Subject: small fighting robot for school clubs

Hello,

We sell robotics equipment by catalogue to school clubs and university labs. They ask us for a small two-legged humanoid robot that fights others of its kind on a tabletop. We expect to sell about 200 a year. It is a middle-priced product: well above a toy, well below a research robot.

The operator plays stored moves by radio. The robot must walk, turn on the spot, punch, kick forwards and sideways, and get up by itself from its face or its back. Each arm should reach at least 170 mm from the shoulder, hold 0.1 kg at its end, and strike with 17 N close to its end. A quarter turn of an arm joint should take no more than 0.3 s. Falls and blows are part of every bout and mustn't put it out of action.

Standing straight it may be 380 mm tall at most, and it may weigh 1.8 kg ready to fight. It is used indoors, in the dry, and handled by pupils.

It must run on the 11.1 V, 850 mAh lithium pack that we already sell: 58 x 30 x 23 mm, rated 45C, with an XT30 plug and a balance lead. The pack is charged outside the robot, must be changed without tools between bouts, and should give ten minutes of walking. One switch must cut the power to every joint. Clubs do their own repairs, so a broken joint must be replaceable with hand tools.

We have an ordinary small workshop with milling, turning, welding, sheet metal work and 3D printing. Our regular suppliers do castings, mouldings, extrusions, springs, gears, surface finishing, circuit boards and standard parts.

Please send us a design that we can put into production.

Kind regards

---

## What a bout asks of the joints

I size the legs at the mass limit: 1.8 kg x 9.81 = 17.7 N.

| Case | Working | Torque |
|---|---|---|
| Knee, deep crouch on two legs | 17.7 N x 60 mm / 2 | 0.53 N m |
| Knee, deep crouch on one leg | 17.7 N x 60 mm | 1.06 N m |
| Ankle roll, on one foot, weight 15 mm off the axis | 17.7 N x 15 mm | 0.27 N m |
| Shoulder, arm level with 0.1 kg | 0.98 N x 200 mm, plus an arm of about 0.12 kg at 100 mm | 0.31 N m |
| Elbow, 17 N strike | 17 N x 101.5 mm | 1.73 N m |

A bought smart servo of 1.8 N m at stall, 0.6 N m rated and 360 degrees a second covers these at 11.1 V. The one-leg crouch and the strike exceed its rating, so they must be short. A 0.9 N m servo would stall in the one-leg crouch. One type drives every joint, so a club stocks one spare.

## Sixteen joints in 333 mm

Each leg has hip roll, hip pitch, knee, ankle pitch and ankle roll. Each arm has shoulder pitch, shoulder roll and elbow.

| Choice | Taken | Rejected | Why |
|---|---|---|---|
| Turning | sliding the feet | a yaw joint in each hip | two more servos, 108 g before brackets; it would fit, but the price is better spent elsewhere |
| Thigh and shin | 60 mm | 80 mm | 373 mm tall still fits, but a two-leg crouch takes 0.71 N m a knee, above the rating |
| Roll and pitch axes | stacked, 45 mm apart | crossing | crossing puts the hip's roll servo at least 12 + 20 = 32 mm ahead of or behind the pitch axis, in the way of the swinging thigh |
| Structure | servos joined by 1.5 mm aluminium | printed nylon | equal bending stiffness needs about 5 mm, which takes 7 mm of the 18 mm between the shins |

Sixty millimetres is also nearly the shortest thigh. It holds the upright hip servo above the knee servo, with about 1 mm between them.

The height adds up as 19.5 + 45 + 60 + 60 + 45 mm to the hip roll axes, plus 103.5 mm of trunk and head.

With straight legs the soles reach 51 mm ahead of the hip roll servos' middle and 51.5 mm behind it. Each sole's flat runs from 10.5 mm inboard of the ankle roll axis to 47.5 mm outboard. Before a foot lifts, the weight moves 12 to 15 mm outboard of the other ankle's axis, so at least 22 mm of sole remains on the inner side.

## Holding joints from both sides

With the arm out sideways, a 17 N blow puts 3.0 N m on the narrow part of the upper arm's ears. One 1.5 mm ear, 15.5 mm wide, would see over 500 MPa, and this sheet yields near 195. Two ears 41.5 mm apart take the moment as a push and a pull of about 72 N.

So fourteen joints have the horn on one side and an idler on the other. The idler is an acetal cap with a 7.8 mm journal in an 8 mm hole. A steel sleeve stands 0.1 mm proud of the journal, so the M3 screw clamps steel and not plastic. The ear has 0.4 mm of play on each side.

The two shoulder pitch joints hang on their horns alone. That keeps the arm a unit which bolts on from outside, but it is the weakest joint (see the check).

## Hips that fold and spread

To get up from its face the robot folds its hips 120 degrees. The hip yoke's web therefore starts only 3 mm ahead of the pitch axis. A centred web of the same length would meet the servo's rail.

Sideways the leg spreads 70 degrees. The hip servo's tail then sweeps a 40 mm radius, so the belly frame's web has its underside 40.5 mm above the axis.

## A trunk built round the pack

The two shoulder pitch servos lie between the belly frame and the deck, each in two mounts. They are the trunk's pillars. The pack slides between them from behind into a nylon box with foam pads, through a hatch with a sliding door. The controller stands on the deck's back wall.

The back cover is nylon because the radio sits behind it. Two 15 mm foam bumpers take a backward fall, which I estimate at 430 N on one corner. Ribs pass it to the deck's flanges and to two posts on the belly frame.

## Pieces and how they are made

| Pieces | Material | Process |
|---|---|---|
| Belly frame, deck, head crest, visor, servo mounts, side brackets, yokes, thigh and shin plates, shin bridges, soles, shoulder brackets, upper arms, elbow brackets, paddles | aluminium 5052-H32, 1.5 mm | laser cut, folded where needed, drilled, anodised |
| Chest cover | the same, 1.0 mm | the same |
| Back cover, battery box and door | PA12 | nylon powder printing |
| Idler caps | acetal | injection moulding |
| Controller | FR4, four layers | reflow soldered, then the through-hole sockets soldered in |
| Servos, pack, switch, radio, plugs, foam, screws | bought | – |

At 200 robots a year no bracket pays for a press tool or mould. The 2,800 idler caps do pay for a small mould. 5052-H32 folds at an inside radius of one thickness. Pivot holes in folded ears are drilled after folding, so that opposite holes line up. Where one bracket is bolted to another, most joints have steel clinch nuts pressed into the sheet, so nothing has to be held behind it.

## Power and leads

On a full pack a stalled servo draws 1.42 A, and sixteen draw 22.7 A. The pack gives 45 x 0.85 = 38 A and the XT30 carries 30 A at peak.

The servo plugs carry 6.5 A. Five leg servos on one lead could draw 7.1 A, so each hip roll servo has its own lead and the other four share one at 5.7 A. Each arm has one lead, which branches behind the shoulder. The leads have free loops at the joints and are tied between them. A clamp on the controller protects the data lines against static from pupils' hands.

The main switch feeds the logic. Without logic, the transistor that feeds the servos is off.

## Building and repair

1. Press in the clinch parts; screw the shoulder pitch servos to the belly frame.
2. Build the legs from the soles up. Each shin's plates go on their pivots first, then the bridges between them.
3. Hang the legs in the belly frame, then fit deck, chest cover and head.
4. Fit battery box, controller and back cover.
5. Bolt on the arms, slide in the pack and tie the arms' leads behind the shoulders.

## Check against the brief

| Target | Verdict |
|---|---|
| 380 mm tall | met, 333 mm |
| 1.8 kg | met on an estimate of 1.53 kg; to be weighed |
| Reach 170 mm | met, about 200 mm from the shoulder roll axis |
| 0.1 kg at each arm's end | met, 0.31 of 0.6 N m rated |
| 17 N strike | to be tested as a short blow, since a steady 17 N push would tip the robot; with the elbow bent 90 degrees or more the servos can give it at 11.1 V, near stall, but miss it at the 10.2 V where the controller cuts off, as they then stall at 1.8 x 10.2 / 11.1 = 1.65 N m; the paddle must become shorter, for which the reach has room; missed with a straight arm, where shoulder pitch would need 3.1 N m; punches that must land with 17 N are therefore stored with the elbow bent that far, as the jab and the cross are, which cuts their reach from about 200 to 135 mm; whether that will do is a question to you, still unanswered |
| Quarter turn in 0.3 s | 0.25 s unloaded; to be tested on the arm |
| Walk, punch, kick, get up | to be tested |
| Turn on the spot | to be tested; it depends on the table's grip, and if sliding fails, each hip needs the yaw joint after all |
| Ten minutes' walking | to be tested; 0.81 Ah down to the cut-off, at an estimated 4 A, gives about 12 minutes |
| Given pack, changed without tools | met for a pack of nominal size, with 1 mm of play in its box; packs swell with use, so used ones must be measured and the box widened to suit |
| One switch cuts every joint | met; the robot then slumps, as the servos have no brakes |
| Stored moves played by radio | to be tested, once the missing moves are written |
| Handled by pupils | not shown; 20 mm from its axis a stalled joint pinches with 1.8 N m / 20 mm = 90 N, so the gaps between links must be guarded or widened |
| Falls and blows | not met at the shoulder pitch joints, which a hard blow can overload; the rest to be tested |
| Joints replaceable with hand tools | met; a hip roll or shoulder pitch servo needs the back cover, controller, chest cover and deck off first, and a shoulder pitch servo its arm too |
| 200 a year at a middle price | processes suit the number; not costed, which must be done before release, the sixteen servos first |

The weak spots come from my own choices, and the first must still be mended:

- An arm held out sideways turns a 17 N blow into 17 x 211.5 mm = 3.6 N m of tilt on the shoulder servo's single output bearing. A harder blow can overload it. Before release each of these two joints needs a second bearing, sized for the hardest blow and fall and then tried with both; it may add weight and width.
- Outward ankle roll stops at 18 degrees, where the servo's rail comes up to the yoke.
- Some joint ranges let limbs touch each other or the back cover, so the stored moves must keep them apart.

The model does not yet include the second bearings, the shorter paddles, the guarded or wider gaps between links, or the stored moves for walking, turning and getting up: its shoulder pitch joints still hang on their horns alone.

design.py (build123d, millimetres) builds the pieces and their assembly, and ends with product, the parts list, where each made piece names the folder of its shop programs. Its other words: bodies: what moves as one, the first standing still; joins: how the copies of a body hold; joints: a tree, each at 0 in the pose drawn; flexible: thin and springy; cables: drawn only; order: each copy with the way it comes from, and how far; show: about six seconds of the product at work; yearly: how many are made in a year; spec: the ratings, loads, sizes and flows of such a product; drives: what moves each axis; tools: tool points with their payload; balances: it walks, flies, swims or balances. Part 1 of 2:

FILE: design.py
"""Tabletop fighting biped: sixteen smart servos joined by folded, gold-anodised aluminium."""
import math

from build123d import *


# Sheet and holes
SHEET, COVER = 1.5, 1.0  # brackets, covers; the inside radius of a bend is one thickness
M2, M2_CLEAR, M2_WIDE, M2_SINK, M2_HEAD = 2.0, 2.2, 2.4, 4.5, 3.8  # a hole of M2 in a sheet is tapped
M2_5, M2_5_CLEAR = 2.5, 2.7
M3, M3_CLEAR = 3.0, 3.2
CLINCH_HOLE, CLINCH_SHANK, CLINCH_BODY = 4.2, (4.22, 1.4), (6.3, 1.5)  # self-clinching nut S-M2-2
TIE_SLOT, TIE_PITCH, TIE_BAND = (3.6, 1.6), 7, (2.5, 0.8)
LEAD_D, WIRE_D, THIN_LEAD_D, THIN_WIRE_D = 2.5, 2.3, 2, 1.2
SPLICE = (5.5, 8)  # heat-shrink sleeve where an arm's lead branches: diameter, length
SPLICE_AT, SPLICE_RISE = (35, -3.5), 30  # y and z from the roll axis, and its slope: it is tied to an outrigger of the shoulder bracket
TIE_PAD = 6.5  # radius of the sheet round a tie's two slots

# Servo; its x runs from the output axis to the tail, its z along the axis to the horn
CASE_HEAD, CASE_TAIL, CASE_WIDE, CASE_BEVEL, CAP_Z = 12, 34, 24, 3, 18.5
RAIL_Z, RAIL_Y, RAIL_PITCH, TAIL_X, TAIL_Y, LUG = 15, 13.5, 8, 36, 8, 2.5
RAIL_X = [6.5 + k * RAIL_PITCH for k in range(4)]
LUG_DEEP, CASE_SCREW_Z = 4.5, 13.2
CASE_SCREWS = [(x, y) for x in (-9, 31.3) for y in (-9, 9)]
HORN_D, HORN_Z, HORN_T, HORN_CIRCLE, HORN_SEAT_Z = 21, 20, 3.4, 16, 18.1
SOCKET_X, SOCKET_Y, SOCKET_WELL = 15, 5.3, (12, 21.8, 4)  # the plugs end flush with the back, in a well that leaves room to grip them
PLUG, PLUG_GRIP = (4.6, 10.2, 8), 0.04  # thick, wide, long: four ways at 2.5 mm

# Idler: a white acetal cap, on whose journal the ear turns. Its screw bears on a steel sleeve, and that on the brass insert in the servo's boss.
PIVOT_HOLE, IDLER_JOURNAL, IDLER_LEAD = 8, 7.8, 0.4
IDLER_D, IDLER_T, IDLER_EDGE, IDLER_RECESS = 12.5, 2, 0.4, (6.2, 0.8)
EAR_PLAY = 0.4  # to the boss and to the cap's flange, which outlasts the fold's tolerance
BOSS_Z, BOSS_BORE_DEEP, BOSS_THREAD = HORN_Z - EAR_PLAY, 2.5, 7
SLEEVE_D, SLEEVE_LONG, SLEEVE_GRIP, SLEEVE_PROUD = 4.5, 6, 0.08, 0.1  # it stands proud of the journal's end, so the cap isn't squeezed
IDLER_Z = BOSS_Z - BOSS_BORE_DEEP
IDLER_FLANGE = HORN_Z + SHEET + EAR_PLAY - IDLER_Z

# Brackets
YOKE_IN, LOBE = 2 * HORN_Z, 11.3  # between the ears; radius of an ear round its axis
CHANNEL_PLAY = 0.3  # over the servo's rails, whose chamfered lugs lead it in; the screws draw the flanges home
CHANNEL_IN = 2 * RAIL_Z + CHANNEL_PLAY
SEAT, FLANGE_EDGE = 18, 10.7  # from a servo's axis to the back of a bracket on its side, and to the flange's edge
BOLT_SQUARE = 12  # the four screws between a bracket and its yoke
SIDE_MID, MOUNT_MID = 15.5, 18.5
MOUNT_BOLTS = (22, 13)
YOKE_WEB, YOKE_OFFSET, YOKE_TIE = 27, 11, 18.5
ELBOW_SEAT, ARM_WEB, ELBOW_OUT = 40.5, 51.5, 3

# Legs
HIP_X, THIGH, SHIN, KNEE_TILT = 15, 60, 60, 18
DROP = SEAT + YOKE_WEB  # between the roll and the pitch axis of hip and ankle
BRIDGE_WIDE, BRIDGE_BACK, BRIDGE_PITCH = 14.5, 5, 8
BRIDGES = [(-17, -26.3, 101), (-6.3, -22.5, 11)]  # y, z and the slope of the web: one faces forward, one up
SHIN_SLOTS, SHIN_NOTCH = [(-7, -13.5), (-9.5, -46)], (-1, -43.5)  # the ankle's lead is tied into the notch
SOLE_WIDE, SOLE_TOE, SOLE_HEEL, SOLE_LIP = 64, 55.5, 47, 13.5
ANKLE_Z = SEAT + SHEET

# Trunk, from the middle between the hip roll axes
BELLY_TOP, BELLY_WIDE = 42, 97
SHOULDER = (38.5, 19, BELLY_TOP + SEAT)  # on the pitch servo's axis, midway through its case
DECK_Z = SHOULDER[2] + SEAT
DECK_TOP = DECK_Z + SHEET
CHEST_FRONT, CHEST_WIDE, CHEST_LOW, WING, WING_ANGLE = -30.5, 76, 44, (14.5, 28), 32
HEAD_WIDE, HEAD_HIGH, CREST_PITCH, VISOR_FRONT, VISOR_Z = 34, 24, 8, -16, 12.7
VISOR_SCREWS = [(-10, VISOR_Z + z) for z in (-5, 5)]
HEAD_STUDS = [(x, y) for x in (-8, 8) for y in (-2, 14)]
WALL_Y, WALL_WIDE, WALL_LOW, WALL_FLANGE = 32, 88, -1, 13  # the deck's back wall
POSTS = [(x, 31) for x in (-38, 38)]  # beside the wall's flanges, so that a fall bends neither wall nor board
DECK_TIE, DECK_TIE_TURN = (48, 24), 75  # it aims the arm's lead out and back, away from the pitch horn
LEAD_WAY = (43, 12, 58)  # in the wall, for the arms' leads: wide, high, height of its middle

# Back cover, of nylon so that the radio works behind it
NYLON, PRINT_PLAY = 2, 0.3
BACK_Y, BACK_FRONT, BACK_LOW, BACK_WIDE = 68, WALL_Y + 2.5, -3, WALL_WIDE + PRINT_PLAY + 2 * NYLON
BACK_SLOPE = (52, 18)  # y at its foot, z at its top: the heels pass under it
COVER_SCREWS = [(WALL_Y + 8, z) for z in (10, 46)]
BUMPER, BUMPER_AT = (20, 28, 15), (35, 32.5)  # foam on each lower corner, where it lands: one alone takes a topple's 1.6 J with about 430 N
BUMPER_SEAT, LEDGE, BACK_RIBS = 4, 3, (20, 42)  # the wall under a bumper, the ledge on the deck's flange, and the heights of the ribs between them
SWITCH_AT, SWITCH_CUT, SWITCH_PANEL, SWITCH_LUGS = (35.5, 61), (19.2, 12.9), 1.5, (7, 4.8)
SWITCH_WELL = (17, 27, 7.5)  # the rocker's raised end stays 2.5 under the cover's face
RADIO, RADIO_AT = (16, 26, 4.5), (-35.8, 62)
HATCH_WIDE, HATCH_LOW, HATCH_FRONT = 46, 22, 44  # open to the back and to the top: two fingers get round the plug and round the pack
DOOR_LIP, DOOR_LAP, DOOR_BARB, DOOR_ARM = 1.6, 2, 0.6, (3, 15)
DOOR_RAMPS = (1.8, 0.9)  # the barb goes in on the long one; the short one holds it against a fall, and yields to a thumb
DOOR_Y, DOOR_LOW = BACK_Y - DOOR_LIP, HATCH_LOW - DOOR_LAP

# Battery: it slides into its box from behind, lies between two foam pads, and comes out to be charged
BATTERY, BOX_WALL, BOX_PLAY, BOX_BACK = (23, 58, 30), 1.2, 1, 46
PAD, PAD_T, PAD_TAPER = 20, 6, 30  # the taper leads the door's pad on to the pack
PAD_SQUEEZE = 1.5
BATTERY_BACK, BATTERY_Z = DOOR_Y - NYLON - PAD_T, BELLY_TOP + BOX_WALL + BOX_PLAY / 2
BOX_END = BATTERY_BACK - BATTERY[1] - PAD_T + PAD_SQUEEZE
BOX_WIDE, BOX_HIGH = (BATTERY[k] + BOX_PLAY + 2 * BOX_WALL for k in (0, 2))
BOX_SCREWS = [(x, 70) for x in (-18, 18)]
BALANCE_PLUG, BALANCE_AT = (4.1, 12.3, 7.5), (-18.5, 55, 54)  # JST XHP-4; it hangs beside the pack

# Controller; its x runs to the robot's right and its y upward
BOARD, BOARD_T, BOARD_Z, BOARD_HOLE = (80, 42), 1.6, 20, M2_5_CLEAR
STANDOFF_LONG = 5
BOARD_HOLES = [(x, y) for x in (-36, 36) for y in (-17, 17)]
BUS_SOCKET, BUS_PINS, BUS_PEGS = (11, 10.4, 6.4), 7.5, 7.18  # Molex Nano-Fit 105313: body, span of the pins, from the pins to the pegs
LIMB_PLUG_IN, LIMB_PLUG_OUT, LATCH_CATCH = 6, 8, 0.6  # its mate, Nano-Fit 105307
BUS_SOCKETS = {f"{side} {limb}": (s * x, way) for limb, x, way in (("arm", 21, 1), ("leg", 8, -1), ("hip", 23, -1)) for side, s in (("left", -1), ("right", 1))}
POWER_AT, POWER_PINS = (0, 12), 5  # XT30, upright: its plug is pulled straight out through the hatch
POWER_SOCKET, POWER_PLUG, POWER_NOSE = (10.2, 10.7, 5.2), (10.2, 6, 5.2), (3.8, 8.6, 12)
PH_PITCH, PH_BODY, PH_PLUG_OUT = 2, (4.5, 3.9, 6), 2  # JST PH: thick, longer than its row of pins, high
PH_SOCKETS = {"Switch": (2, -36, 0), "Radio": (4, 36, 0)}  # ways, x, y

# Arms
ROLL_RISE = 10  # the shoulder roll axis above the pitch axis
UPPER_ARM = ARM_WEB + ELBOW_SEAT
ARM_TIE = (3.5, -43)
PLUG_NOTCH = (0, -16, 4)  # in the rear ear: x, z, radius; the shoulder's lead comes straight out through it
PADDLE_LONG, PADDLE_BACK, PADDLE_ROOT, PADDLE_LEAN = 108, 22.5, 44.5, 4
PADDLE_WINDOW, PADDLE_SCREW, PADDLE_EDGE = (73.5, 32), (101.5, -9.5), -5.5
CORNER_GAP = 0.4  # the tip's two tabs swing in between the finished sides, and the screws draw them home; their bends leave the corners open
PADDLE_TABS = HORN_Z - CORNER_GAP

TRUNK_PITCH = 5
POSE = {"hip roll": (8.2, 3), "hip pitch": (19.2, 5.2), "knee": (6.5, 29.4),
        "shoulder pitch": (18.7, 7.7), "shoulder roll": (22.6, 27.5), "elbow": (138, 126)}
# Each range is a limit set in the servo; within them the stored motions must keep the links clear of each other
RANGE = {"hip roll": (-10, 70), "hip pitch": (-45, 120),  # it folds this far to get up from its face
         "knee": (0, 130), "ankle pitch": (-65, 65),
         "ankle roll": (-18, 45),  # outward, the servo's rail comes up to the yoke
         "shoulder pitch": (-130, 130), "shoulder roll": (-10, 160), "elbow": (0, 140)}


def outline(rounds):
    """A face inside tangents drawn anticlockwise from round to round: (x, y, radius), hollow if negative, a corner if 0."""
    lines, edges = [], []
    for (x0, y0, r0), (x1, y1, r1) in zip(rounds, rounds[1:] + rounds[:1]):
        a = math.atan2(y1 - y0, x1 - x0) - math.acos((r0 - r1) / math.hypot(x1 - x0, y1 - y0))
        out = Vector(math.cos(a), math.sin(a))
        lines.append((Vector(x0, y0) + out * r0, Vector(x1, y1) + out * r1))
    for (start, end), (onward, _) in zip(lines, lines[1:] + lines[:1]):
        edges.append(Edge.make_line(start, end))
        if (onward - end).length > 1e-6:
            edges.append(Edge.make_tangent_arc(end, end - start, onward))
    return Face(Wire(edges))


def tab(x0, x1, root, tip, radius):
    """A flange from its root to its tip, whose two free corners are round."""
    inward = math.copysign(radius, root - tip)
    rounds = [(x0, root, 0), (x1, root, 0), (x1 - radius, tip + inward, radius), (x0 + radius, tip + inward, radius)]
    return outline(rounds if tip > root else rounds[::-1])


def bend(start, end, inward, angle=90, t=SHEET):
    """The bend that begins at the edge start-end of a sheet's outer face; the sheet lies left of it, seen from inside."""
    start, end, inward = Vector(start), Vector(end), Vector(inward)
    section = Face(Wire.make_polygon([start, end, end + inward * t, start + inward * t]))
    return Solid.revolve(section, angle, Axis(start + inward * 2 * t, start - end))


def root(web_z):
    """Where a flange's flat begins, over a web whose outer face is at web_z."""
    return web_z - math.copysign(2 * SHEET, web_z)


def channel(ear, x0, x1, inside, web_z, rear_ear=None):
    """A U along x from x0 to x1: the web's outer face at web_z, and two ears, drawn in x and z, inside apart."""
    flat, up = inside / 2 - SHEET, -math.copysign(1, web_z)
    with BuildPart() as folded:
        with BuildSketch(Plane.XY.offset(web_z)):
            with Locations(((x0 + x1) / 2, 0)):
                Rectangle(x1 - x0, 2 * flat)
        extrude(amount=up * SHEET)
        add(bend((x0, -up * flat, web_z), (x1, -up * flat, web_z), (0, 0, up)))
        mirror(about=Plane.XZ)
        extrude(Plane.XZ.offset(inside / 2) * ear, SHEET, dir=(0, -1, 0))
        extrude(Plane.XZ.offset(-inside / 2) * (rear_ear or ear), SHEET, dir=(0, 1, 0))
    return folded.part


def holes(plane, points, d, deep=100):
    """Drills along the plane's normal, deep to either side of it."""
    with BuildSketch(plane) as drilled:
        with Locations(*points):
            Circle(d / 2)
    extrude(drilled.sketch, deep, both=True, mode=Mode.SUBTRACT)


def slots(plane, points, size=TIE_SLOT, angle=90, deep=100):
    """Cuts round-ended slots along the plane's normal."""
    with BuildSketch(plane) as cut:
        with Locations(*points):
            SlotOverall(*size, rotation=angle)
    extrude(cut.sketch, deep, both=True, mode=Mode.SUBTRACT)


def horn_holes(x=0, y=0, turn=0):
    return [(x + HORN_CIRCLE / 2 * math.cos(a), y + HORN_CIRCLE / 2 * math.sin(a)) for a in (math.radians(turn + 90 * k) for k in range(4))]


def pivot(plane, x=0, y=0, turn=0):
    """An ear's holes: it takes either the servo's horn or the idler cap."""
    holes(plane, [(x, y)], PIVOT_HOLE)
    holes(plane, horn_holes(x, y, turn), M2_CLEAR)


def grid(x, y, wide, high):
    return [(x + i * wide / 2, y + j * high / 2) for i in (-1, 1) for j in (-1, 1)]


def tie_slots(plane, at, angle, deep=100):
    """The two slots of a tie, whose lead runs at this angle."""
    across = Vector(0, TIE_PITCH / 2).rotate(Axis.Z, angle)
    slots(plane, [Vector(at) + across, Vector(at) - across], angle=angle, deep=deep)


def on_knee(x, y):
    """A point of the knee servo, on the thigh."""
    c, s = math.cos(math.radians(KNEE_TILT)), math.sin(math.radians(KNEE_TILT))
    return y * s - x * c, x * s + y * c - THIGH


SIDE_SCREWS = [(x, -RAIL_Y) for x in RAIL_X[:3]]
SHOULDER_SCREWS = [(x, -RAIL_Y) for x in RAIL_X[1:]]
MOUNT_SCREWS = [*((x, -RAIL_Y) for x in RAIL_X), (TAIL_X, -TAIL_Y)]
ELBOW_SCREWS = [(-TAIL_Y, TAIL_X), (TAIL_Y, TAIL_X)]
THIGH_SCREWS = [(-RAIL_Y, -RAIL_X[3]), (-TAIL_Y, -TAIL_X), (TAIL_Y, -TAIL_X), *(on_knee(x, RAIL_Y) for x in RAIL_X[:3])]
SERVO_NUTS = [*((x, y) for x in RAIL_X for y in (-RAIL_Y, RAIL_Y)), (TAIL_X, -TAIL_Y), (TAIL_X, TAIL_Y)]
BRIDGE_SCREWS = [(y + way * BRIDGE_PITCH / 2 * math.cos(math.radians(a)), z + way * BRIDGE_PITCH / 2 * math.sin(math.radians(a)))
                 for y, z, a in BRIDGES for way in (1, -1)]
SIDE_BOLTS = grid(SIDE_MID, 0, BOLT_SQUARE, BOLT_SQUARE)
YOKE_BOLTS = grid(YOKE_OFFSET, 0, BOLT_SQUARE, BOLT_SQUARE)
BRIDGE_HOLES = [(-BRIDGE_PITCH / 2, 0), (BRIDGE_PITCH / 2, 0)]
VISOR_HOLES = [(z - VISOR_Z, y) for y, z in VISOR_SCREWS]
ELBOW_BOLTS = grid(0, 0, BOLT_SQUARE, BOLT_SQUARE)
MOUNT_HOLES = grid(MOUNT_MID, 0, *MOUNT_BOLTS)
TRUNK_BOLTS = [p for s in (1, -1) for p in grid(s * SHOULDER[0], SHOULDER[1] - MOUNT_MID, *MOUNT_BOLTS[::-1])]
CHEST_BOLTS = [(x, y) for x, y in TRUNK_BOLTS if abs(x) < SHOULDER[0] and y < 0]  # these two hold the chest cover as well
BOARD_BOLTS = [(-x, BOARD_Z + y) for x, y in BOARD_HOLES]


# Made pieces

def make_sole():
    lip = tab(-SOLE_TOE, SOLE_HEEL, root(-ANKLE_Z), SOLE_LIP - ANKLE_Z, 6)
    with BuildPart() as sole:
        add(channel(lip, -SOLE_TOE, SOLE_HEEL, SOLE_WIDE - 2 * SHEET, -ANKLE_Z))
        with Locations(Plane((0, 0, -ANKLE_Z), x_dir=(1, 0, 0), z_dir=(0, 0, -1))):
            with GridLocations(*MOUNT_BOLTS[::-1], 2, 2):
                CounterSinkHole(M2_WIDE / 2, M2_SINK / 2, counter_sink_angle=90)
    return sole.part


def make_servo_mount():
    x0, x1, z = 2.5, TAIL_X + 3.5, root(-SEAT)
    flange = outline([(x0, z, 0), (x1, z, 0), (x1 - 1.5, -5.5, 1.5), (TAIL_X - 1.7, -5.5, 1.5),
                      (TAIL_X - 4.2, 1 - FLANGE_EDGE, -1), (x0 + 1.5, -1.5 - FLANGE_EDGE, 1.5)])
    with BuildPart() as mount:
        add(channel(flange, x0, x1, CHANNEL_IN, -SEAT))
        holes(Plane.XZ, MOUNT_SCREWS, M2_CLEAR)
        holes(Plane.XY, MOUNT_HOLES, CLINCH_HOLE)
    return mount.part


def make_side_bracket():
    x0, x1 = 1.5, 30
    with BuildPart() as bracket:
        add(channel(tab(x0, x1, root(-SEAT), -FLANGE_EDGE, 3), x0, x1, CHANNEL_IN, -SEAT))
        holes(Plane.XZ, SIDE_SCREWS, M2_CLEAR)
        holes(Plane.XY, SIDE_BOLTS, M2_CLEAR)
    return bracket.part


def make_yoke():
    x0, x1, z = -3, 23.5, root(YOKE_WEB)
    ear = outline([(x1, z, 0), (x0, z, 0), (x0 - 5, 22.5, -5), (0, 0, 11), (8, 1, 4.3), (12.7, 8.3, -2.2), (17, 13, 3.3), (x1 - 8, 19, 8)])
    with BuildPart() as yoke:
        add(channel(ear, x0, x1, YOKE_IN, YOKE_WEB))
        pivot(Plane.XZ)
        slots(Plane.XZ, [(YOKE_OFFSET + way * TIE_PITCH / 2, YOKE_TIE) for way in (-1, 1)])
        holes(Plane.XY, YOKE_BOLTS, CLINCH_HOLE)
    return yoke.part


def make_shin_plate():
    shape = outline([(0, 0, LOBE), (-14, -6.8, -2.5), (-12, -11.5, 1.8), (-15.6, -13.3, -1.6), (-19.3, -15, 1.7), (-13.5, -22, 8),
                     (-9.5, -44, 12), (-21.5, -64, -10), (0, -SHIN, LOBE), (5, -54, 5.5), (*SHIN_NOTCH, -3.5), (4.5, -35, 3.3)])
    with BuildPart() as plate:
        extrude(shape, SHEET, dir=(0, 0, 1))
        pivot(Plane.XY, turn=-KNEE_TILT)
        pivot(Plane.XY, y=-SHIN)
        holes(Plane.XY, BRIDGE_SCREWS, M2_WIDE)  # the pivots place the plate, and the bridges follow
        slots(Plane.XY, SHIN_SLOTS)
    return plate.part


def make_shin_bridge():
    x = BRIDGE_WIDE / 2
    with BuildPart() as bridge:
        add(channel(tab(-x, x, root(BRIDGE_BACK), -2.7, 2), -x, x, YOKE_IN - 2 * SHEET, BRIDGE_BACK))
        holes(Plane.XZ, BRIDGE_HOLES, M2)
    return bridge.part


def make_thigh_plate():
    edge = RAIL_Y - FLANGE_EDGE
    shape = outline([(8.3, -35.8, 3.1), (-9.5, -31.5, -1.2), (-RAIL_Y, -RAIL_X[3], edge),
                     (*on_knee(RAIL_X[2], RAIL_Y), edge), (*on_knee(1, RAIL_Y), edge), (14, -44, -6)])
    with BuildPart() as plate:
        extrude(shape, SHEET, dir=(0, 0, 1))
        holes(Plane.XY, THIGH_SCREWS, M2_CLEAR)
        slots(Plane.XY, [(-1.5, -39), (2.5, -39)])
    return plate.part


def make_belly_frame():
    x, z = BELLY_WIDE / 2, root(BELLY_TOP)
    half = [(HIP_X, 0, 11), (24, -12.7, -4), (25.5, -4.5, 3.7), (29, 8, 5.5), (44, 13, -10), (48, 32.3, -3.5), (x - 2, 38, 2), (x, z, 0)]
    shield = outline([(0, -5, -3.4), *half, *((-u, v, r) for u, v, r in half[::-1])])
    open_half = [(HIP_X, 0, 11), (14, 16.5, -5), (x - 8.5, 24.5, 3), (x - 2, 38, 2), (x, z, 0)]  # clear of the hip servos' plugs
    rear_ear = outline([(0, -5, -3.4), *open_half, *((-u, v, r) for u, v, r in open_half[::-1])])
    with BuildPart() as frame:
        add(channel(shield, -x, x, YOKE_IN, BELLY_TOP, rear_ear))
        for side in (1, -1):
            pivot(Plane.XZ, side * HIP_X)
            slots(Plane.XZ.offset(HORN_Z), [(side * 26.5, 25.3), (side * 31, 25.3)], deep=3)
        holes(Plane.XY.offset(BELLY_TOP), TRUNK_BOLTS, M2_CLEAR, 3)
        holes(Plane.XZ.offset(-HORN_Z), POSTS, CLINCH_HOLE, 3)
    return frame.part


def make_deck():
    half, y, back = WALL_WIDE / 2 - 2 * SHEET, WALL_Y - SHEET, WALL_Y + 2 * SHEET
    wide, z0, z1 = BELLY_WIDE / 2, WALL_LOW + 5, 72
    edge = [(wide - 4, -15, 4), (wide + 4, 13, -4), (*DECK_TIE, TIE_PAD), (half, y, 0)]
    top = outline([*edge, *((-u, v, r) for u, v, r in edge[::-1])])
    with BuildPart() as deck:
        extrude(Plane.XY.offset(DECK_Z) * top, SHEET, dir=(0, 0, 1))
        add(bend((-half, y, DECK_TOP), (half, y, DECK_TOP), (0, 0, -1)))
        extrude(Plane.XZ.offset(-WALL_Y) * tab(-half, half, DECK_Z - SHEET, WALL_LOW, 2), SHEET, dir=(0, 1, 0))
        add(bend((half, WALL_Y, z1), (half, WALL_Y, z0), (0, 1, 0)))
        extrude(Plane((WALL_WIDE / 2, 0, 0), x_dir=(0, 0, 1), z_dir=(-1, 0, 0)) * tab(z0, z1, back, WALL_Y + WALL_FLANGE, 3), SHEET, dir=(-1, 0, 0))
        mirror(about=Plane.YZ)
        holes(Plane.XY.offset(DECK_Z), TRUNK_BOLTS, M2_CLEAR, 3)
        holes(Plane.XY.offset(DECK_Z), HEAD_STUDS, M2_5, 3)
        for s in (1, -1):
            tie_slots(Plane.XY.offset(DECK_Z), (s * DECK_TIE[0], DECK_TIE[1]), s * DECK_TIE_TURN, 3)
        holes(Plane.XZ, POSTS, M2_5_CLEAR)
        holes(Plane.XZ, BOX_SCREWS, M2)
        holes(Plane.XZ, BOARD_BOLTS, CLINCH_HOLE)
        holes(Plane.YZ, COVER_SCREWS, CLINCH_HOLE)
        with BuildSketch(Plane.XZ.offset(SHEET - y)):  # the battery box passes here, and the arms' leads beside it
            with Locations((0, BELLY_TOP - PRINT_PLAY)):
                Rectangle(BOX_WIDE + 2 * PRINT_PLAY, 2 * BOX_HIGH, align=(Align.CENTER, Align.MIN))
            with Locations((0, LEAD_WAY[2])):
                SlotOverall(*LEAD_WAY[:2])
        extrude(amount=-4 * SHEET, mode=Mode.SUBTRACT)
    return deck.part


def make_chest_cover():
    x, top, t = CHEST_WIDE / 2, DECK_TOP + COVER, COVER
    lip, y, notch = x - t, CHEST_FRONT + 2 * t, HEAD_WIDE / 2 + 1.5
    z0, z1 = CHEST_LOW + 4, CHEST_LOW + 4 + WING[1]
    lid = outline([(-lip, y, 0), (lip, y, 0), (lip - 3, -9, 3), (notch + 3, -9, 3), (notch - 2, -16, -2), (2 - notch, -16, -2), (-notch - 3, -9, 3), (3 - lip, -9, 3)])
    wing = Plane((x, y, 0), x_dir=(0, 0, 1), z_dir=(0, 1, 0)).rotated((0, 0, WING_ANGLE)).offset(-2 * t)
    with BuildPart() as cover:
        with BuildSketch(Plane.XZ.offset(-CHEST_FRONT)):
            with Locations((0, (CHEST_LOW + top) / 2)):
                Rectangle(2 * lip, top - CHEST_LOW - 4 * t)
            with Locations((0, (z0 + z1) / 2)):
                Rectangle(CHEST_WIDE, WING[1])
        extrude(amount=-t)
        add(bend((-lip, CHEST_FRONT, top - 2 * t), (lip, CHEST_FRONT, top - 2 * t), (0, 1, 0), t=t))
        extrude(Plane.XY.offset(DECK_TOP) * lid, t, dir=(0, 0, 1))
        add(bend((lip, CHEST_FRONT, CHEST_LOW + 2 * t), (-lip, CHEST_FRONT, CHEST_LOW + 2 * t), (0, 1, 0), t=t))
        extrude(Plane.XY.offset(CHEST_LOW) * tab(-lip, lip, y, y + 7.5, 2), t, dir=(0, 0, 1))  # a blow drives this lip against the mounts, short of the battery
        add(bend((x, CHEST_FRONT, z1), (x, CHEST_FRONT, z0), (0, 1, 0), WING_ANGLE, t))
        extrude(wing * tab(z0, z1, 0, WING[0], 2), t, dir=wing.z_dir)
        mirror(about=Plane.YZ)
        holes(Plane.XY, CHEST_BOLTS, M2_CLEAR)
    return cover.part


def back_shape():
    """The outside of the back cover, solid."""
    (foot, knee), x = BACK_SLOPE, BACK_WIDE / 2
    with BuildPart() as shape:
        with BuildSketch(Plane.YZ):
            Polygon((BACK_FRONT, BACK_LOW), (foot, BACK_LOW), (BACK_Y, knee), (BACK_Y, DECK_TOP), (BACK_FRONT, DECK_TOP), align=None)
        extrude(amount=x, both=True)
        fillet([e for e in shape.edges() if e.center().Y > BACK_FRONT + 1 and e.center().Z > BACK_LOW + 1], 1.2)
    return shape.part


def door_section(play=0):
    """The door's plate, with a barb at the foot of each edge; with play, its groove."""
    x, z = HATCH_WIDE / 2 + DOOR_LAP - PRINT_PLAY + play, DOOR_LOW + 2
    peak = HATCH_WIDE / 2 + DOOR_LAP + DOOR_BARB + play / 3
    half = [(x, DOOR_LOW), (x, z - DOOR_RAMPS[0]), (peak, z), (peak, z + 0.5), (x, z + 0.5 + DOOR_RAMPS[1]), (x, DECK_TOP)]
    return Face(Wire.make_polygon([*half, *((-u, v) for u, v in half[::-1])]))


def make_back_cover():
    (foot, knee), inside, rear_face = BACK_SLOPE, BACK_WIDE / 2 - NYLON, Plane.XZ.offset(-BACK_Y)
    groove, rail = NYLON + 0.5, HATCH_WIDE / 2 + DOOR_LAP + NYLON
    flange, span = WALL_Y + WALL_FLANGE, BACK_RIBS[1] + NYLON - BACK_RIBS[0]
    slope = Plane((0, foot, BACK_LOW), x_dir=(-1, 0, 0), z_dir=(0, knee - BACK_LOW, foot - BACK_Y))
    with BuildPart() as cover:
        add(back_shape())
        with BuildSketch(Plane.YZ):  # open to the wall, and below for the legs' plugs
            Polygon((BACK_FRONT, BACK_LOW), (foot - 2.5, BACK_LOW), (BACK_Y - NYLON, knee + 0.7), (BACK_Y - NYLON, DECK_TOP - NYLON), (BACK_FRONT, DECK_TOP - NYLON), align=None)
        extrude(amount=inside, both=True, mode=Mode.SUBTRACT)
        with Locations(*((s * BUMPER_AT[0], BACK_Y - 1, BACK_RIBS[0]) for s in (1, -1))):  # seats of the bumpers
            Box(BUMPER[0], BUMPER_SEAT - 1, span, align=(Align.CENTER, Align.MAX, Align.MIN))
        with Locations(*((s * inside, flange, z) for s in (1, -1) for z in BACK_RIBS)):  # ribs and ledges pass their load to the deck's flanges
            Box(2 * NYLON, BACK_Y - NYLON - flange, NYLON, align=(Align.CENTER, Align.MIN, Align.MIN))
        with Locations(*((s * inside, flange, BACK_RIBS[0]) for s in (1, -1))):
            Box(2 * NYLON, LEDGE, span, align=(Align.CENTER, Align.MIN, Align.MIN))
        with BuildSketch(rear_face.offset(NYLON)):  # frame of the hatch
            with Locations((0, knee)):
                Rectangle(2 * rail, DECK_TOP - NYLON - knee, align=(Align.CENTER, Align.MIN))
        extrude(amount=groove + 2 * DOOR_LIP - NYLON)
        with BuildSketch(rear_face.offset(NYLON)):  # the switch's well
            with Locations(SWITCH_AT):
                Rectangle(SWITCH_WELL[0] + 3, SWITCH_WELL[1] + 3)
        extrude(amount=SWITCH_WELL[2] + SWITCH_PANEL - NYLON)
        with BuildSketch(rear_face):
            with Locations(SWITCH_AT):
                RectangleRounded(*SWITCH_WELL[:2], 2)
        extrude(amount=SWITCH_WELL[2], mode=Mode.SUBTRACT)
        with BuildSketch(rear_face):
            with Locations(SWITCH_AT):
                Rectangle(*SWITCH_CUT, rotation=90)
            with Locations((0, HATCH_LOW)):
                Rectangle(HATCH_WIDE, DECK_TOP, align=(Align.CENTER, Align.MIN))
        extrude(amount=BACK_Y - HATCH_FRONT, mode=Mode.SUBTRACT)
        extrude(Plane.XZ.offset(-DOOR_Y) * door_section(PRINT_PLAY), groove, dir=(0, -1, 0), mode=Mode.SUBTRACT)
        slots(slope, [(x, 7 + 5 * k) for x in (-20, 20) for k in range(3)], (28, 2.5), 0, NYLON + 0.5)  # vents
        slots(Plane.YZ, [(56, 27 + 5 * k) for k in range(3)], (12, 2.5), 0)
        holes(Plane.YZ, COVER_SCREWS, M2_WIDE)
    return cover.part


def make_battery_door():  # slides down into its grooves, where the two barbs click in
    face, x = Plane.XZ.offset(-DOOR_Y), HATCH_WIDE / 2 + DOOR_LAP - PRINT_PLAY - DOOR_ARM[0] - 0.6
    with BuildPart() as door:
        extrude(face * door_section(), NYLON, dir=(0, -1, 0))
        with Locations((0, DOOR_Y, DECK_TOP)):  # lid
            Box(HATCH_WIDE - 2 * PRINT_PLAY, DOOR_Y - HATCH_FRONT - PRINT_PLAY, NYLON, align=(Align.CENTER, Align.MAX, Align.MAX))
        slots(face, [(-x, DOOR_LOW), (x, DOOR_LOW)], (2 * DOOR_ARM[1], 1.2))  # they free the barbs' arms
        with Locations(*((0, DOOR_Y, 56 + 4 * k) for k in range(4))):  # for the thumb
            Box(24, 1, 1.5, align=(Align.CENTER, Align.MIN, Align.CENTER))
    return door.part


def make_battery_box():  # it keeps every cut edge and every lead off the pouch
    mouth, middle = Plane.XZ.offset(-BOX_BACK), (0, BELLY_TOP + BOX_HIGH / 2)
    with BuildPart() as box:
        with BuildSketch(mouth):
            with Locations(middle):
                RectangleRounded(BOX_WIDE, BOX_HIGH, 2 * BOX_WALL)
        extrude(amount=BOX_BACK - BOX_END + NYLON)
        with BuildSketch(Plane.XZ.offset(-WALL_Y - SHEET)):  # ears, which bear on the wall
            with Locations((0, BOX_SCREWS[1][1])):
                SlotCenterToCenter(2 * BOX_SCREWS[1][0], 8)
        extrude(amount=-NYLON)
        with BuildSketch(mouth):
            with Locations(middle):
                RectangleRounded(BOX_WIDE - 2 * BOX_WALL, BOX_HIGH - 2 * BOX_WALL, BOX_WALL)
        extrude(amount=BOX_BACK - BOX_END, mode=Mode.SUBTRACT)
        chamfer(box.faces().sort_by(Axis.Y)[-1].inner_wires()[0].edges(), 0.4)
        holes(Plane.XZ, BOX_SCREWS, M2_WIDE)
    return box.part


def make_head_crest():
    x0, x1, floor, z = -14, 20.5, -HEAD_HIGH, root(-HEAD_HIGH)
    crest = outline([(x0, z, 0), (x1, z, 0), (x1 + 10, -19, -10), (32, -1, 1), (x0 + 2, -1, 1)])
    gaps = [(-4.2 + k * CREST_PITCH, 0) for k in range(4)]
    with BuildPart() as head:
        add(channel(crest, x0, x1, HEAD_WIDE - 2 * SHEET, floor))
        slots(Plane.XZ, gaps, (14, 1.6))
        with BuildSketch(Plane.XZ):  # the gaps flare at their mouths
            with Locations(*gaps):
                Polygon((-2.2, 0), (0, -3.6), (1.4, 0), align=None)
        extrude(amount=HEAD_WIDE, both=True, mode=Mode.SUBTRACT)
        holes(Plane.XZ, [(y, z + floor) for y, z in VISOR_SCREWS], M2_CLEAR)
        holes(Plane.XY, [(y, x) for x, y in HEAD_STUDS], M2_5_CLEAR)
    return head.part


def make_visor():
    neck, z, inside = 4.5, root(VISOR_FRONT), HEAD_WIDE - 4 * SHEET
    flat = inside / 2 - SHEET
    ear = outline([(-neck, z, 0), (neck, z, 0), (6.5, z + 2.3, 2), (6.5, -8, 2), (-6.5, -8, 2), (-6.5, z + 2.3, 2)])
    face = outline([(neck, flat, 0), (-neck, flat, 0), (-neck, flat - 4, 3), (-neck, 4 - flat, 3),
                    (-neck, -flat, 0), (neck, -flat, 0), (neck, 4 - flat, 3), (neck, flat - 4, 3)])
    with BuildPart() as visor:
        add(channel(ear, -neck, neck, inside, VISOR_FRONT))
        extrude(Plane.XY.offset(VISOR_FRONT) * face, SHEET, dir=(0, 0, 1))
        slots(Plane.XY, [(0, 0)], (19, 6))
        holes(Plane.XZ, VISOR_HOLES, M2)
    return visor.part


def make_shoulder_bracket():
    x0, x1, flat, pad = 1, 35, CHANNEL_IN / 2 - SHEET, (-SPLICE_AT[1], SPLICE_AT[0])
    edge = pad[0] + TIE_PAD
    outrigger = outline([(x0, 0, 0), (edge, 0, 0), (*pad, TIE_PAD), (x0 - 10, 20, -10)])  # it carries the splice, and passes the die's end as the rear flange is folded
    with BuildPart() as bracket:
        add(channel(tab(x0, x1, root(-SEAT), -FLANGE_EDGE, 2), x0, x1, CHANNEL_IN, -SEAT, tab(edge + SHEET, x1, root(-SEAT), -FLANGE_EDGE, 2)))
        with Locations((x0, flat, -SEAT)):
            Box(edge + SHEET - x0, 2 * SHEET, 2 * SHEET, align=Align.MIN, mode=Mode.SUBTRACT)
        extrude(Plane.XY.offset(-SEAT) * outrigger, SHEET, dir=(0, 0, 1))
        slots(Plane.XY, [(edge + SHEET / 2, flat)], (2 * SHEET, SHEET))  # relief
        tie_slots(Plane.XY, pad, 90 + SPLICE_RISE)
        holes(Plane.XZ, SHOULDER_SCREWS, M2_CLEAR)
        holes(Plane.XY, [(ROLL_RISE, 0)], PIVOT_HOLE)
        holes(Plane.XY, horn_holes(ROLL_RISE, 0, 45), M2_CLEAR)
    return bracket.part


def other_hand(left):
    with BuildPart() as right:
        add(left)
        mirror(about=Plane.XZ, mode=Mode.REPLACE)
    return right.part


def make_right_shoulder_bracket():
    return other_hand(make_shoulder_bracket())


def make_upper_arm():
    x0, x1, z = -10.5, 16, root(-ARM_WEB)
    back = [(x0, z, 0), (x1, z, 0), (x1 - 20, -41, 20), (27, -27.5, -12), (x1 - 10, -19, 10), (27.3, -3.5, -15), (0, 0, LOBE)]
    ear = outline([*back, (-3, -5, 7.5), (-2.5, -16.3, -2.4), (x0 + 2, -21, 2)])
    rear_ear = outline([*back, (*PLUG_NOTCH[:2], -PLUG_NOTCH[2]), (x0 + 2, -24, 2)])
    with BuildPart() as arm:
        add(channel(ear, x0, x1, YOKE_IN, -ARM_WEB, rear_ear))
        pivot(Plane.XZ)
        tie_slots(Plane.XZ, ARM_TIE, 90)
        holes(Plane.XY, grid(ELBOW_OUT, 0, BOLT_SQUARE, BOLT_SQUARE), CLINCH_HOLE)
    return arm.part


def make_right_upper_arm():
    return other_hand(make_upper_arm())


def make_elbow_bracket():
    x = 13
    with BuildPart() as bracket:
        add(channel(tab(-x, x, root(ELBOW_SEAT), TAIL_X - 4, 3.5), -x, x, CHANNEL_IN, ELBOW_SEAT))
        holes(Plane.XZ, [*ELBOW_SCREWS, (0, TAIL_X)], M2_CLEAR)
        holes(Plane.XY, ELBOW_BOLTS, M2_CLEAR)
    return bracket.part


def make_paddle():
    end, z, half = PADDLE_LONG - 2 * SHEET, root(-PADDLE_BACK), PADDLE_TABS - 2 * SHEET
    side = outline([(PADDLE_ROOT, z, 0), (end, z, 0), (end - 2, PADDLE_EDGE - 2, 2), (28.5, 2, -1.8), (21.5, 4.5, 4), (0, 0, 11), (30, z + 12, 12)])
    blend = [(PADDLE_ROOT + 5, 17, 0), (PADDLE_ROOT, 17, 0), (PADDLE_ROOT - 4, 14.5, -4)]
    tongue = outline([*blend, (PADDLE_ROOT + 11.5, 0, 17), *((u, -v, r) for u, v, r in blend[::-1])])  # toward the elbow
    tip = Plane((PADDLE_LONG, 0, 0), x_dir=(0, 1, 0), z_dir=(1, 0, 0))
    with BuildPart() as paddle:
        add(channel(side, PADDLE_ROOT, end, YOKE_IN, -PADDLE_BACK))
        extrude(Plane.XY.offset(-PADDLE_BACK) * tongue, SHEET, dir=(0, 0, 1))
        add(bend((end, -half, -PADDLE_BACK), (end, half, -PADDLE_BACK), (0, 0, 1)))
        with BuildSketch(tip):
            with Locations((0, (z + PADDLE_EDGE) / 2)):
                Rectangle(2 * half, PADDLE_EDGE - z)
        extrude(amount=-SHEET)
        add(bend((PADDLE_LONG, half, PADDLE_EDGE), (PADDLE_LONG, half, z + 1), (-1, 0, 0)))
        extrude(Plane((0, PADDLE_TABS, 0), x_dir=(0, 0, 1), z_dir=(0, 1, 0)) * tab(z + 1, PADDLE_EDGE, end, end - 7.5, 2), SHEET, dir=(0, -1, 0))
        mirror(about=Plane.XZ)
        pivot(Plane.XZ, turn=-PADDLE_LEAN)
        holes(Plane.XY, [(PADDLE_WINDOW[0], 0)], PADDLE_WINDOW[1])
        holes(Plane.XY, [(96, y) for y in (-15, 0, 15)], M2_CLEAR)
        holes(Plane.XZ, [PADDLE_SCREW], M2)
        for way in (1, -1):
            holes(Plane.XZ.offset(way * (HORN_Z + SHEET)), [PADDLE_SCREW], M2_CLEAR, SHEET)
    return paddle.part


def make_idler_cap():
    with BuildPart() as cap:
        with Locations((0, 0, SLEEVE_PROUD)):
            Cylinder(IDLER_JOURNAL / 2, IDLER_FLANGE, align=(Align.CENTER, Align.CENTER, Align.MIN))
        chamfer(cap.edges().sort_by(Axis.Z)[0], IDLER_LEAD)
        with Locations((0, 0, IDLER_FLANGE)):
            Cylinder(IDLER_D / 2, IDLER_T, align=(Align.CENTER, Align.CENTER, Align.MIN))
        chamfer(cap.edges().sort_by(Axis.Z)[-1], IDLER_EDGE)
        with Locations((0, 0, IDLER_FLANGE + IDLER_T)):
            CounterBoreHole((SLEEVE_D - SLEEVE_GRIP) / 2, IDLER_RECESS[0] / 2, IDLER_RECESS[1])
    return cap.part


def tube(outer, bore, long):
    with BuildPart() as piece:
        with BuildSketch():
            Circle(outer / 2)
            Circle(bore / 2, mode=Mode.SUBTRACT)
        extrude(amount=long)
    return piece.part


def make_controller():
    with BuildPart() as board:
        with BuildSketch():
            RectangleRounded(*BOARD, 2)
        extrude(amount=BOARD_T)
        holes(Plane.XY, BOARD_HOLES, BOARD_HOLE)
        holes(Plane.XY, [(POWER_AT[0] + way * POWER_PINS / 2, POWER_AT[1]) for way in (-1, 1)], 1.8)
        holes(Plane.XY, [(x + i * BUS_PINS / 2, way * (BOARD[1] / 2 - BUS_SOCKET[1] + BUS_PEGS)) for x, way in BUS_SOCKETS.values() for i in (-1, 1)], 1.7)
    return board.part


# Bought pieces

def plug_section(grip=0):
    """A socket's outline, with one corner off as its key; the plug is larger by its grip."""
    with BuildSketch() as section:
        Rectangle(PLUG[0] + grip, PLUG[1])
        chamfer(section.vertices().group_by(Axis.X)[-1].sort_by(Axis.Y)[-1], 1.2)
    return section.sketch


def case_section(inset=0):
    """The head's corners are bevelled, so that the two hip servos pass each other when both legs spread."""
    x, y = CASE_HEAD - 1, CASE_WIDE / 2 - 1
    half = [(CASE_TAIL - 2.5, y - 1.5, 2.5 - inset), (CASE_BEVEL - x, y, 1 - inset), (-x, y - CASE_BEVEL, 1 - inset)]
    return outline([*half, *((u, -v, r) for u, v, r in half[::-1])])


def make_servo_case():
    with BuildPart() as lug:  # holds a nut; its outer edge clears the bracket's bend
        Box(5.6, 2 * LUG, LUG_DEEP, align=(Align.CENTER, Align.CENTER, Align.MAX))
        chamfer(lug.edges().filter_by(Axis.X).group_by(Axis.Y)[-1], 0.8)
    with BuildPart() as case:
        extrude(case_section(), RAIL_Z, dir=(0, 0, 1))
        with Locations((CASE_TAIL, -5.5, 0), (CASE_TAIL, 5.5, 0)):  # ribs across the tail
            Box(2, 1.4, RAIL_Z, align=(Align.CENTER, Align.CENTER, Align.MIN))
        with Locations(((RAIL_X[0] + RAIL_X[3]) / 2, 0, RAIL_Z)):  # rails
            Box(3 * RAIL_PITCH, 2 * RAIL_Y + 2, 1.5, align=(Align.CENTER, Align.CENTER, Align.MAX))
        with Locations((CASE_TAIL, 0, RAIL_Z)):
            Box(5, 2 * TAIL_Y, 1.5, align=(Align.CENTER, Align.CENTER, Align.MAX))
        with Locations(*(Pos(x, y, RAIL_Z) * Rot(0, 0, -90 if x == TAIL_X else 0 if y > 0 else 180) for x, y in SERVO_NUTS)):
            add(lug.part)
        holes(Plane.XY.offset(RAIL_Z), SERVO_NUTS, M2, LUG_DEEP)
        mirror(about=Plane.XY)
        with BuildSketch(Plane.XY.offset(8.5), Plane.XY.offset(-9)):  # seams of the three shells
            Rectangle(80, 30)
            add(case_section(0.3), mode=Mode.SUBTRACT)
        extrude(amount=0.5, mode=Mode.SUBTRACT)
        with BuildSketch(Plane.XY.offset(RAIL_Z)):  # raised cover of the gears
            with Locations((17.5, 0)):
                Rectangle(23, 20.4)
        extrude(amount=CAP_Z - RAIL_Z, taper=15)
        with Locations((0, 0, HORN_Z - HORN_T - 0.3)):
            Cylinder(HORN_D / 2 + 0.5, HORN_T, align=(Align.CENTER, Align.CENTER, Align.MIN), mode=Mode.SUBTRACT)
            Cylinder(9.5, 3, align=(Align.CENTER, Align.CENTER, Align.MAX))
            Cylinder(4.05, 7, align=(Align.CENTER, Align.CENTER, Align.MAX), mode=Mode.SUBTRACT)
        with Locations((21.7, 0, CAP_Z)):  # recess for the type label
            Box(7, 16.5, 0.6, mode=Mode.SUBTRACT)
        with Locations(*((x, y, RAIL_Z) for x, y in CASE_SCREWS)):
            CounterBoreHole(M2 / 2, 2.1, RAIL_Z - CASE_SCREW_Z, 16)
        with BuildSketch(Plane.XY.offset(-RAIL_Z)):  # ribs on the back, with the leads' channel between them
            with Locations((25, -8.6), (25, 8.6)):
                Rectangle(8, 3.4)
        extrude(amount=-2.5, taper=15)
        with Locations((0, 0, -RAIL_Z)):  # boss of the idler
            Cone(5.5, 7.5, BOSS_Z - RAIL_Z, align=(Align.CENTER, Align.CENTER, Align.MAX))
        with Locations(Pos(0, 0, -BOSS_Z) * Rot(180, 0, 0)):
            CounterBoreHole(M3 / 2, PIVOT_HOLE / 2, BOSS_BORE_DEEP, BOSS_BORE_DEEP + BOSS_THREAD)
        with Locations((SOCKET_X, 0, -RAIL_Z)):
            Box(*SOCKET_WELL, align=(Align.CENTER, Align.CENTER, Align.MIN), mode=Mode.SUBTRACT)
        for y in (-SOCKET_Y, SOCKET_Y):
            extrude(Pos(SOCKET_X, y, -RAIL_Z) * Rot(180, 0, 0) * plug_section(), PLUG[2], dir=(0, 0, 1), mode=Mode.SUBTRACT)
    return case.part


def make_servo_horn():
    with BuildPart() as horn:
        with Locations((0, 0, HORN_Z)):
            Cylinder(HORN_D / 2, HORN_T, align=(Align.CENTER, Align.CENTER, Align.MAX))
            chamfer(horn.edges().sort_by(Axis.Z)[-1], 0.4)
            Cylinder(4, 10.6, align=(Align.CENTER, Align.CENTER, Align.MAX))
            CounterBoreHole(M3 / 2, 3.1, HORN_Z - HORN_SEAT_Z, 9.5)
        holes(Plane.XY, horn_holes(), M2)
    return horn.part


def make_sleeve():
    with BuildPart() as sleeve:
        add(tube(SLEEVE_D, M3_CLEAR, SLEEVE_LONG))
        chamfer([e for e in sleeve.edges().filter_by(GeomType.CIRCLE) if e.radius > M3_CLEAR / 2 + 0.1], 0.15)
    return sleeve.part


def make_plug():
    with BuildPart() as plug:
        extrude(plug_section(PLUG_GRIP), PLUG[2])
        holes(Plane.XY, [(0, 2.5 * (k - 1.5)) for k in range(4)], 1.4, 4)
    return plug.part


def make_bus_socket():
    top = BUS_SOCKET[2] / 2
    with BuildPart() as socket:
        Box(BUS_SOCKET[2], BUS_SOCKET[0], BUS_SOCKET[1], align=(Align.CENTER, Align.CENTER, Align.MAX))
        with BuildSketch(Plane.XZ):  # the latch's catch
            Polygon((top, -3), (top + LATCH_CATCH, -3), (top + LATCH_CATCH, -2.5), (top, -1), align=None)
        extrude(amount=1.5, both=True)
        extrude(plug_section(), -LIMB_PLUG_IN, mode=Mode.SUBTRACT)
    return socket.part


def make_limb_plug():
    top = BUS_SOCKET[2] / 2
    arm, end = top + LATCH_CATCH + 0.1, LIMB_PLUG_OUT - 0.5
    with BuildPart() as plug:
        extrude(Pos(0, 0, -LIMB_PLUG_IN) * plug_section(), LIMB_PLUG_IN + LIMB_PLUG_OUT)
        with BuildSketch(Plane.XZ):  # thumb latch, which rocks on its post
            Polygon((arm + 0.8, -4.6), (arm + 0.8, end), (arm, end), (arm, 3), (0, 3), (0, 2), (arm, 2), (arm, -3), (top + 0.1, -3), (top + 0.1, -3.5), (arm, -4.6), align=None)
        extrude(amount=2, both=True)
        holes(Plane.XY.offset(LIMB_PLUG_OUT), [(0, 2.5 * (k - 1.5)) for k in range(4)], 1.4, 0.4)
    return plug.part


def power_nose(grip=0):
    """The XT30's nose, with two corners off as its key."""
    with BuildPart() as nose:
        Box(POWER_NOSE[0] + grip, *POWER_NOSE[1:])
        chamfer(nose.edges().filter_by(Axis.Z).group_by(Axis.Y)[-1], 1.1)
    return nose.part


def make_power_socket():
    with BuildPart() as socket:
        Box(POWER_SOCKET[2], POWER_SOCKET[0], POWER_SOCKET[1], align=(Align.CENTER, Align.CENTER, Align.MAX))
        add(power_nose(), mode=Mode.SUBTRACT)
    return socket.part


def make_power_plug():
    with BuildPart() as plug:
        Box(POWER_PLUG[2], POWER_PLUG[0], POWER_PLUG[1], align=(Align.CENTER, Align.CENTER, Align.MIN))
        add(power_nose(PLUG_GRIP))
    return plug.part


def ph_nose(ways, grip=0):
    """The outline inside a PH socket, with two corners off as its key."""
    with BuildSketch() as section:
        Rectangle(PH_BODY[0] - 1 + grip, (ways - 1) * PH_PITCH + PH_BODY[1] - 1)
        chamfer(section.vertices().group_by(Axis.X)[-1], 0.9)
    return section.sketch


def make_ph_socket(ways):
    with BuildPart() as socket:
        Box(PH_BODY[0], (ways - 1) * PH_PITCH + PH_BODY[1], PH_BODY[2], align=(Align.CENTER, Align.CENTER, Align.MAX))
        extrude(ph_nose(ways), 1 - PH_BODY[2], mode=Mode.SUBTRACT)
    return socket.part

def make_ph_plug(ways):
    with BuildPart() as plug:
        Box(PH_BODY[0], (ways - 1) * PH_PITCH + PH_BODY[1], PH_PLUG_OUT, align=(Align.CENTER, Align.CENTER, Align.MIN))
        extrude(ph_nose(ways, PLUG_GRIP), 1.2 - PH_BODY[2])
    return plug.part


def make_balance_plug():
    with BuildPart() as plug:
        Box(*BALANCE_PLUG, align=(Align.CENTER, Align.CENTER, Align.MAX))
        with Locations(*((BALANCE_PLUG[0] / 2, y, 0) for y in (-3.75, 3.75))):  # keys
            Box(1.2, 1, BALANCE_PLUG[2], align=(Align.CENTER, Align.CENTER, Align.MAX))
    return plug.part


def make_radio():
    with BuildPart() as radio:
        Box(*RADIO, align=(Align.CENTER, Align.CENTER, Align.MIN))
        fillet(radio.edges().filter_by(Axis.Z), 1.5)
    return radio.part


def make_splice():
    with BuildPart() as sleeve:
        Cylinder(SPLICE[0] / 2, SPLICE[1])
        fillet(sleeve.edges().filter_by(GeomType.CIRCLE), 1.5)
    return sleeve.part


def tie(loop, head):
    """A band along the outside of the loop, with its head at that corner."""
    with BuildPart() as band:
        extrude(outline([(u, v, r + TIE_BAND[1]) for u, v, r in loop]), TIE_BAND[0] / 2, both=True)
        with Locations(head):
            Box(4, 3.6, 4.4, align=(Align.MIN, Align.MIN, Align.CENTER))
        extrude(outline(loop), TIE_BAND[0], both=True, mode=Mode.SUBTRACT)
    return band.part


def make_cable_tie(d=LEAD_D):
    """Drawn tight through two slots and over a lead or splice that lies along z, on the sheet's face y = 0."""
    x = (TIE_PITCH - TIE_BAND[1]) / 2
    return tie([(-x, -SHEET, 0), (x, -SHEET, 0), (x, 0.2, 0), (0, d / 2, d / 2), (-x, 0.2, 0)], (x + 0.2, 0.1, 0))


def make_shin_tie():
    """Drawn through a slot at x = 0 and round a lead that slants through the notch beside it."""
    x, lead_at, radius = TIE_BAND[1] / 2, math.dist(SHIN_SLOTS[1], SHIN_NOTCH), 2.3
    return tie([(x, -SHEET, 0), (lead_at, -SHEET / 2, radius), (x, 0, 0)], (lead_at - 2, radius - SHEET / 2 + 0.1, 0))


def make_lead_tie():
    """It gathers a lead's four cores."""
    with BuildPart() as band:
        Cylinder(LEAD_D / 2 + TIE_BAND[1], TIE_BAND[0])
        with Locations((LEAD_D / 2 + 1.8, 0, 0)):  # head, with the ratchet's slot
            Box(3.2, 3.2, 4.2)
            Box(1.6, 3.2, TIE_BAND[0] + 0.1, mode=Mode.SUBTRACT)
        Hole(LEAD_D / 2)
    return band.part


def make_clinch_nut():
    with BuildPart() as nut:
        add(tube(CLINCH_BODY[0], M2, CLINCH_BODY[1]))
        with Locations((0, 0, -CLINCH_SHANK[1])):
            add(tube(CLINCH_SHANK[0], M2, CLINCH_SHANK[1]))
    return nut.part


def make_nut(d, across, high):
    """ISO 4032."""
    with BuildPart() as nut:
        with BuildSketch():
            RegularPolygon(across / 2, 6, major_radius=False)
            Circle(d / 2, mode=Mode.SUBTRACT)
        extrude(amount=high)
    return nut.part


def make_stud():
    with BuildPart() as stud:
        Cylinder(M2_5 / 2, 6, align=(Align.CENTER, Align.CENTER, Align.MIN))
        chamfer(stud.edges().sort_by(Axis.Z)[-1], 0.3)
    return stud.part


def make_battery():
    with BuildPart() as pack:
        Box(*BATTERY, align=(Align.CENTER, Align.CENTER, Align.MIN))
        fillet(pack.edges(), 2.5)
    return pack.part


def make_pad():
    with BuildPart() as pad:
        with BuildSketch():
            Rectangle(PAD, PAD)
        extrude(amount=PAD_T, taper=PAD_TAPER)
    return pad.part


def make_bumper():
    with BuildPart() as bumper:
        Box(*BUMPER, align=(Align.CENTER, Align.CENTER, Align.MIN))
    return bumper.part


def make_switch():
    with BuildPart() as switch:
        Box(21, 15, 2, align=(Align.CENTER, Align.CENTER, Align.MIN))
        Box(SWITCH_CUT[0] - 0.2, SWITCH_CUT[1] - 0.2, 11, align=(Align.CENTER, Align.CENTER, Align.MAX))
        with BuildSketch(Plane.XZ):
            Polygon((-8.3, 2), (8.3, 2), (8.3, 5), (0, 3), (-8.3, 2.5), align=None)  # rocker
            x = SWITCH_CUT[0] / 2
            Polygon((-x - 0.4, -SWITCH_PANEL), (0.1 - x, -6), (x - 0.1, -6), (x + 0.4, -SWITCH_PANEL), align=None)  # barbs
        extrude(amount=5, both=True)
        with Locations(*((way * SWITCH_LUGS[0] / 2, 0, -11) for way in (-1, 1))):
            Box(0.8, SWITCH_LUGS[1], 6, align=(Align.CENTER, Align.CENTER, Align.MAX))
    return switch.part


def make_screw(d, long, head="cap"):
    """ISO 4762 cap, ISO 7380 button, ISO 7045 pan or ISO 10642 countersunk head."""
    across, high, key = {("cap", M2): (M2_HEAD, 2, 1.5), ("pan", M2): (4, 1.6, 1.5), ("pan", M2_5): (5, 2.1, 2),
                         ("sunk", M2): (4.48, 0, 1.3), ("button", M3): (5.7, 1.65, 2)}[head, d]
    with BuildPart() as screw:
        Cylinder(d / 2, long, align=(Align.CENTER, Align.CENTER, Align.MAX))
        if head == "sunk":
            Cone(d / 2, across / 2, (across - d) / 2, align=(Align.CENTER, Align.CENTER, Align.MAX))
        else:
            Cylinder(across / 2, high, align=(Align.CENTER, Align.CENTER, Align.MIN))
            chamfer(screw.edges().sort_by(Axis.Z)[-1], high * (0.1 if head == "cap" else 0.5))
        with BuildSketch(Plane.XY.offset(high)):
            RegularPolygon(key / 2, 6, major_radius=False)
        extrude(amount=-d / 2, mode=Mode.SUBTRACT)
    return screw.part



X, Y, Z = Vector(1, 0, 0), Vector(0, 1, 0), Vector(0, 0, 1)
SIDES = {"left": 1, "right": -1}


def frame(link, origin, x_dir, z_dir):
    return link * Plane(origin, x_dir=x_dir, z_dir=z_dir).location


def point(link, *at):
    return (link * Pos(*at)).position


def heading(link, way):
    return point(link, way) - link.position


def limbs(trunk, s):
    """The frames of one side's links and its joints' angles; the ankle keeps the sole level."""
    angle = {joint: both[s < 0] for joint, both in POSE.items()}
    hip = trunk * Pos(s * HIP_X, 0, 0) * Rot(0, -s * angle["hip roll"], 0)
    thigh = hip * Pos(s * SIDE_MID, -YOKE_OFFSET, -DROP) * Rot(-angle["hip pitch"], 0, 0)
    shin = thigh * Pos(0, 0, -THIGH) * Rot(angle["knee"], 0, 0)
    up = heading(shin.inverse(), Z)
    angle["ankle pitch"] = math.degrees(math.atan2(up.Y, up.Z))
    ankle = shin * Pos(0, 0, -SHIN) * Rot(-angle["ankle pitch"], 0, 0)
    up = heading(ankle.inverse(), Z)
    angle["ankle roll"] = s * math.degrees(math.atan2(up.X, up.Z))
    foot = ankle * Pos(-s * YOKE_OFFSET, SIDE_MID, -DROP) * Rot(0, s * angle["ankle roll"], 0)
    shoulder = trunk * Pos(s * SHOULDER[0], *SHOULDER[1:]) * Rot(-angle["shoulder pitch"], 0, 0) * Pos(s * (HORN_Z + SEAT), 0, ROLL_RISE)
    arm = shoulder * Rot(0, -s * angle["shoulder roll"], 0)
    paddle = arm * Pos(s * ELBOW_OUT, 0, -UPPER_ARM) * Rot(-angle["elbow"], 0, 0)
    return {"hip": hip, "thigh": thigh, "shin": shin, "ankle": ankle, "foot": foot, "shoulder": shoulder, "upper arm": arm, "paddle": paddle}, angle


def standing():
    """The trunk, rolled and raised until both soles lie on the floor."""
    roll = 0
    for _ in range(8):
        trunk = Rot(0, roll, 0) * Rot(TRUNK_PITCH, 0, 0)
        left, right = (limbs(trunk, s)[0]["foot"].position for s in SIDES.values())
        roll += math.degrees((left.Z - right.Z) / (left.X - right.X))
    return Pos(0, 0, ANKLE_Z - left.Z) * trunk


TRUNK = standing()
LINKS, ANGLES = {"trunk": TRUNK}, {}
for side, s in SIDES.items():
    frames, angles = limbs(TRUNK, s)
    LINKS |= {f"{side} {name}": link for name, link in frames.items()}
    ANGLES |= {f"{side} {name}": angle for name, angle in angles.items()}


# Every copy with its place and its body, and the steps that put it there

places, bodies, joins, joints, drives, sockets = {}, {name: [] for name in LINKS}, [], [], [], {}
STALL, RATED, SPEED = 1.8, 0.6, 360  # N m, N m and degrees a second at 11.1 V, for 1.25 A at stall (1.42 A on a full pack)
WAYS = {"hip roll": -Y, "hip pitch": -X, "knee": X, "ankle pitch": -X, "ankle roll": Y, "shoulder pitch": -X, "shoulder roll": -Y, "elbow": -X}
SHOULDER_BRACKETS = {"left": "Shoulder bracket", "right": "Right shoulder bracket"}
BACK = Rot(180, 0, 0)


def put(piece, body, place):
    places.setdefault(piece, []).append(place)
    bodies[body].append(f"{piece}-{len(places[piece])}")
    return bodies[body][-1]


def step(copies, link, way, travel=60):
    return {"put": copies, "from": list(heading(link, way)), "travel": travel}


def group(name, steps, link, way, travel=60):
    return [{"group": name, "steps": steps}, step(["@" + name], link, way, travel)]


def screws(piece, body, face, points):
    """Screws whose heads bear on a face; its z points at the driver."""
    return step([put(piece, body, face * Pos(*p)) for p in points], face, Z, 15)


def clinch(sheet, body, face, points, piece="Clinch nut", way=Z):
    """Nuts, studs or standoffs that are pressed into the anodised sheet."""
    copies = [put(piece, body, face * Pos(*p)) for p in points]
    joins.extend([copy, sheet, "press"] for copy in copies)
    return step(copies, face, way, 15 if piece == "Post" else 7)


def cable_tie(sheet, body, place, piece="Cable tie"):
    band = put(piece, body, place)
    joins.append([band, sheet, "tie"])
    return {"put": [band], "in_place": "tied"}


def servo_mount(body, place, way):
    mount = put("Servo mount", body, place)
    steps = [{"put": [mount]}, clinch(mount, body, place * Pos(0, 0, SHEET - SEAT), MOUNT_HOLES)]
    return group(f"mount {len(places['Servo mount'])}", steps, place, way, 30)


def both_sides(piece, body, place, out, points):
    """Screws through both ears of a channel, at points in its x and z."""
    return [screws(piece, body, frame(place, (0, -way * out, 0), X, -way * Y), [(x, way * z) for x, z in points]) for way in (1, -1)]


def plug_into(socket, piece, body, place, join="press"):
    """Sprung contacts and a friction lock hold a pressed plug"""
    plug = put(piece, body, place)
    joins.append([plug, socket, join])
    return plug
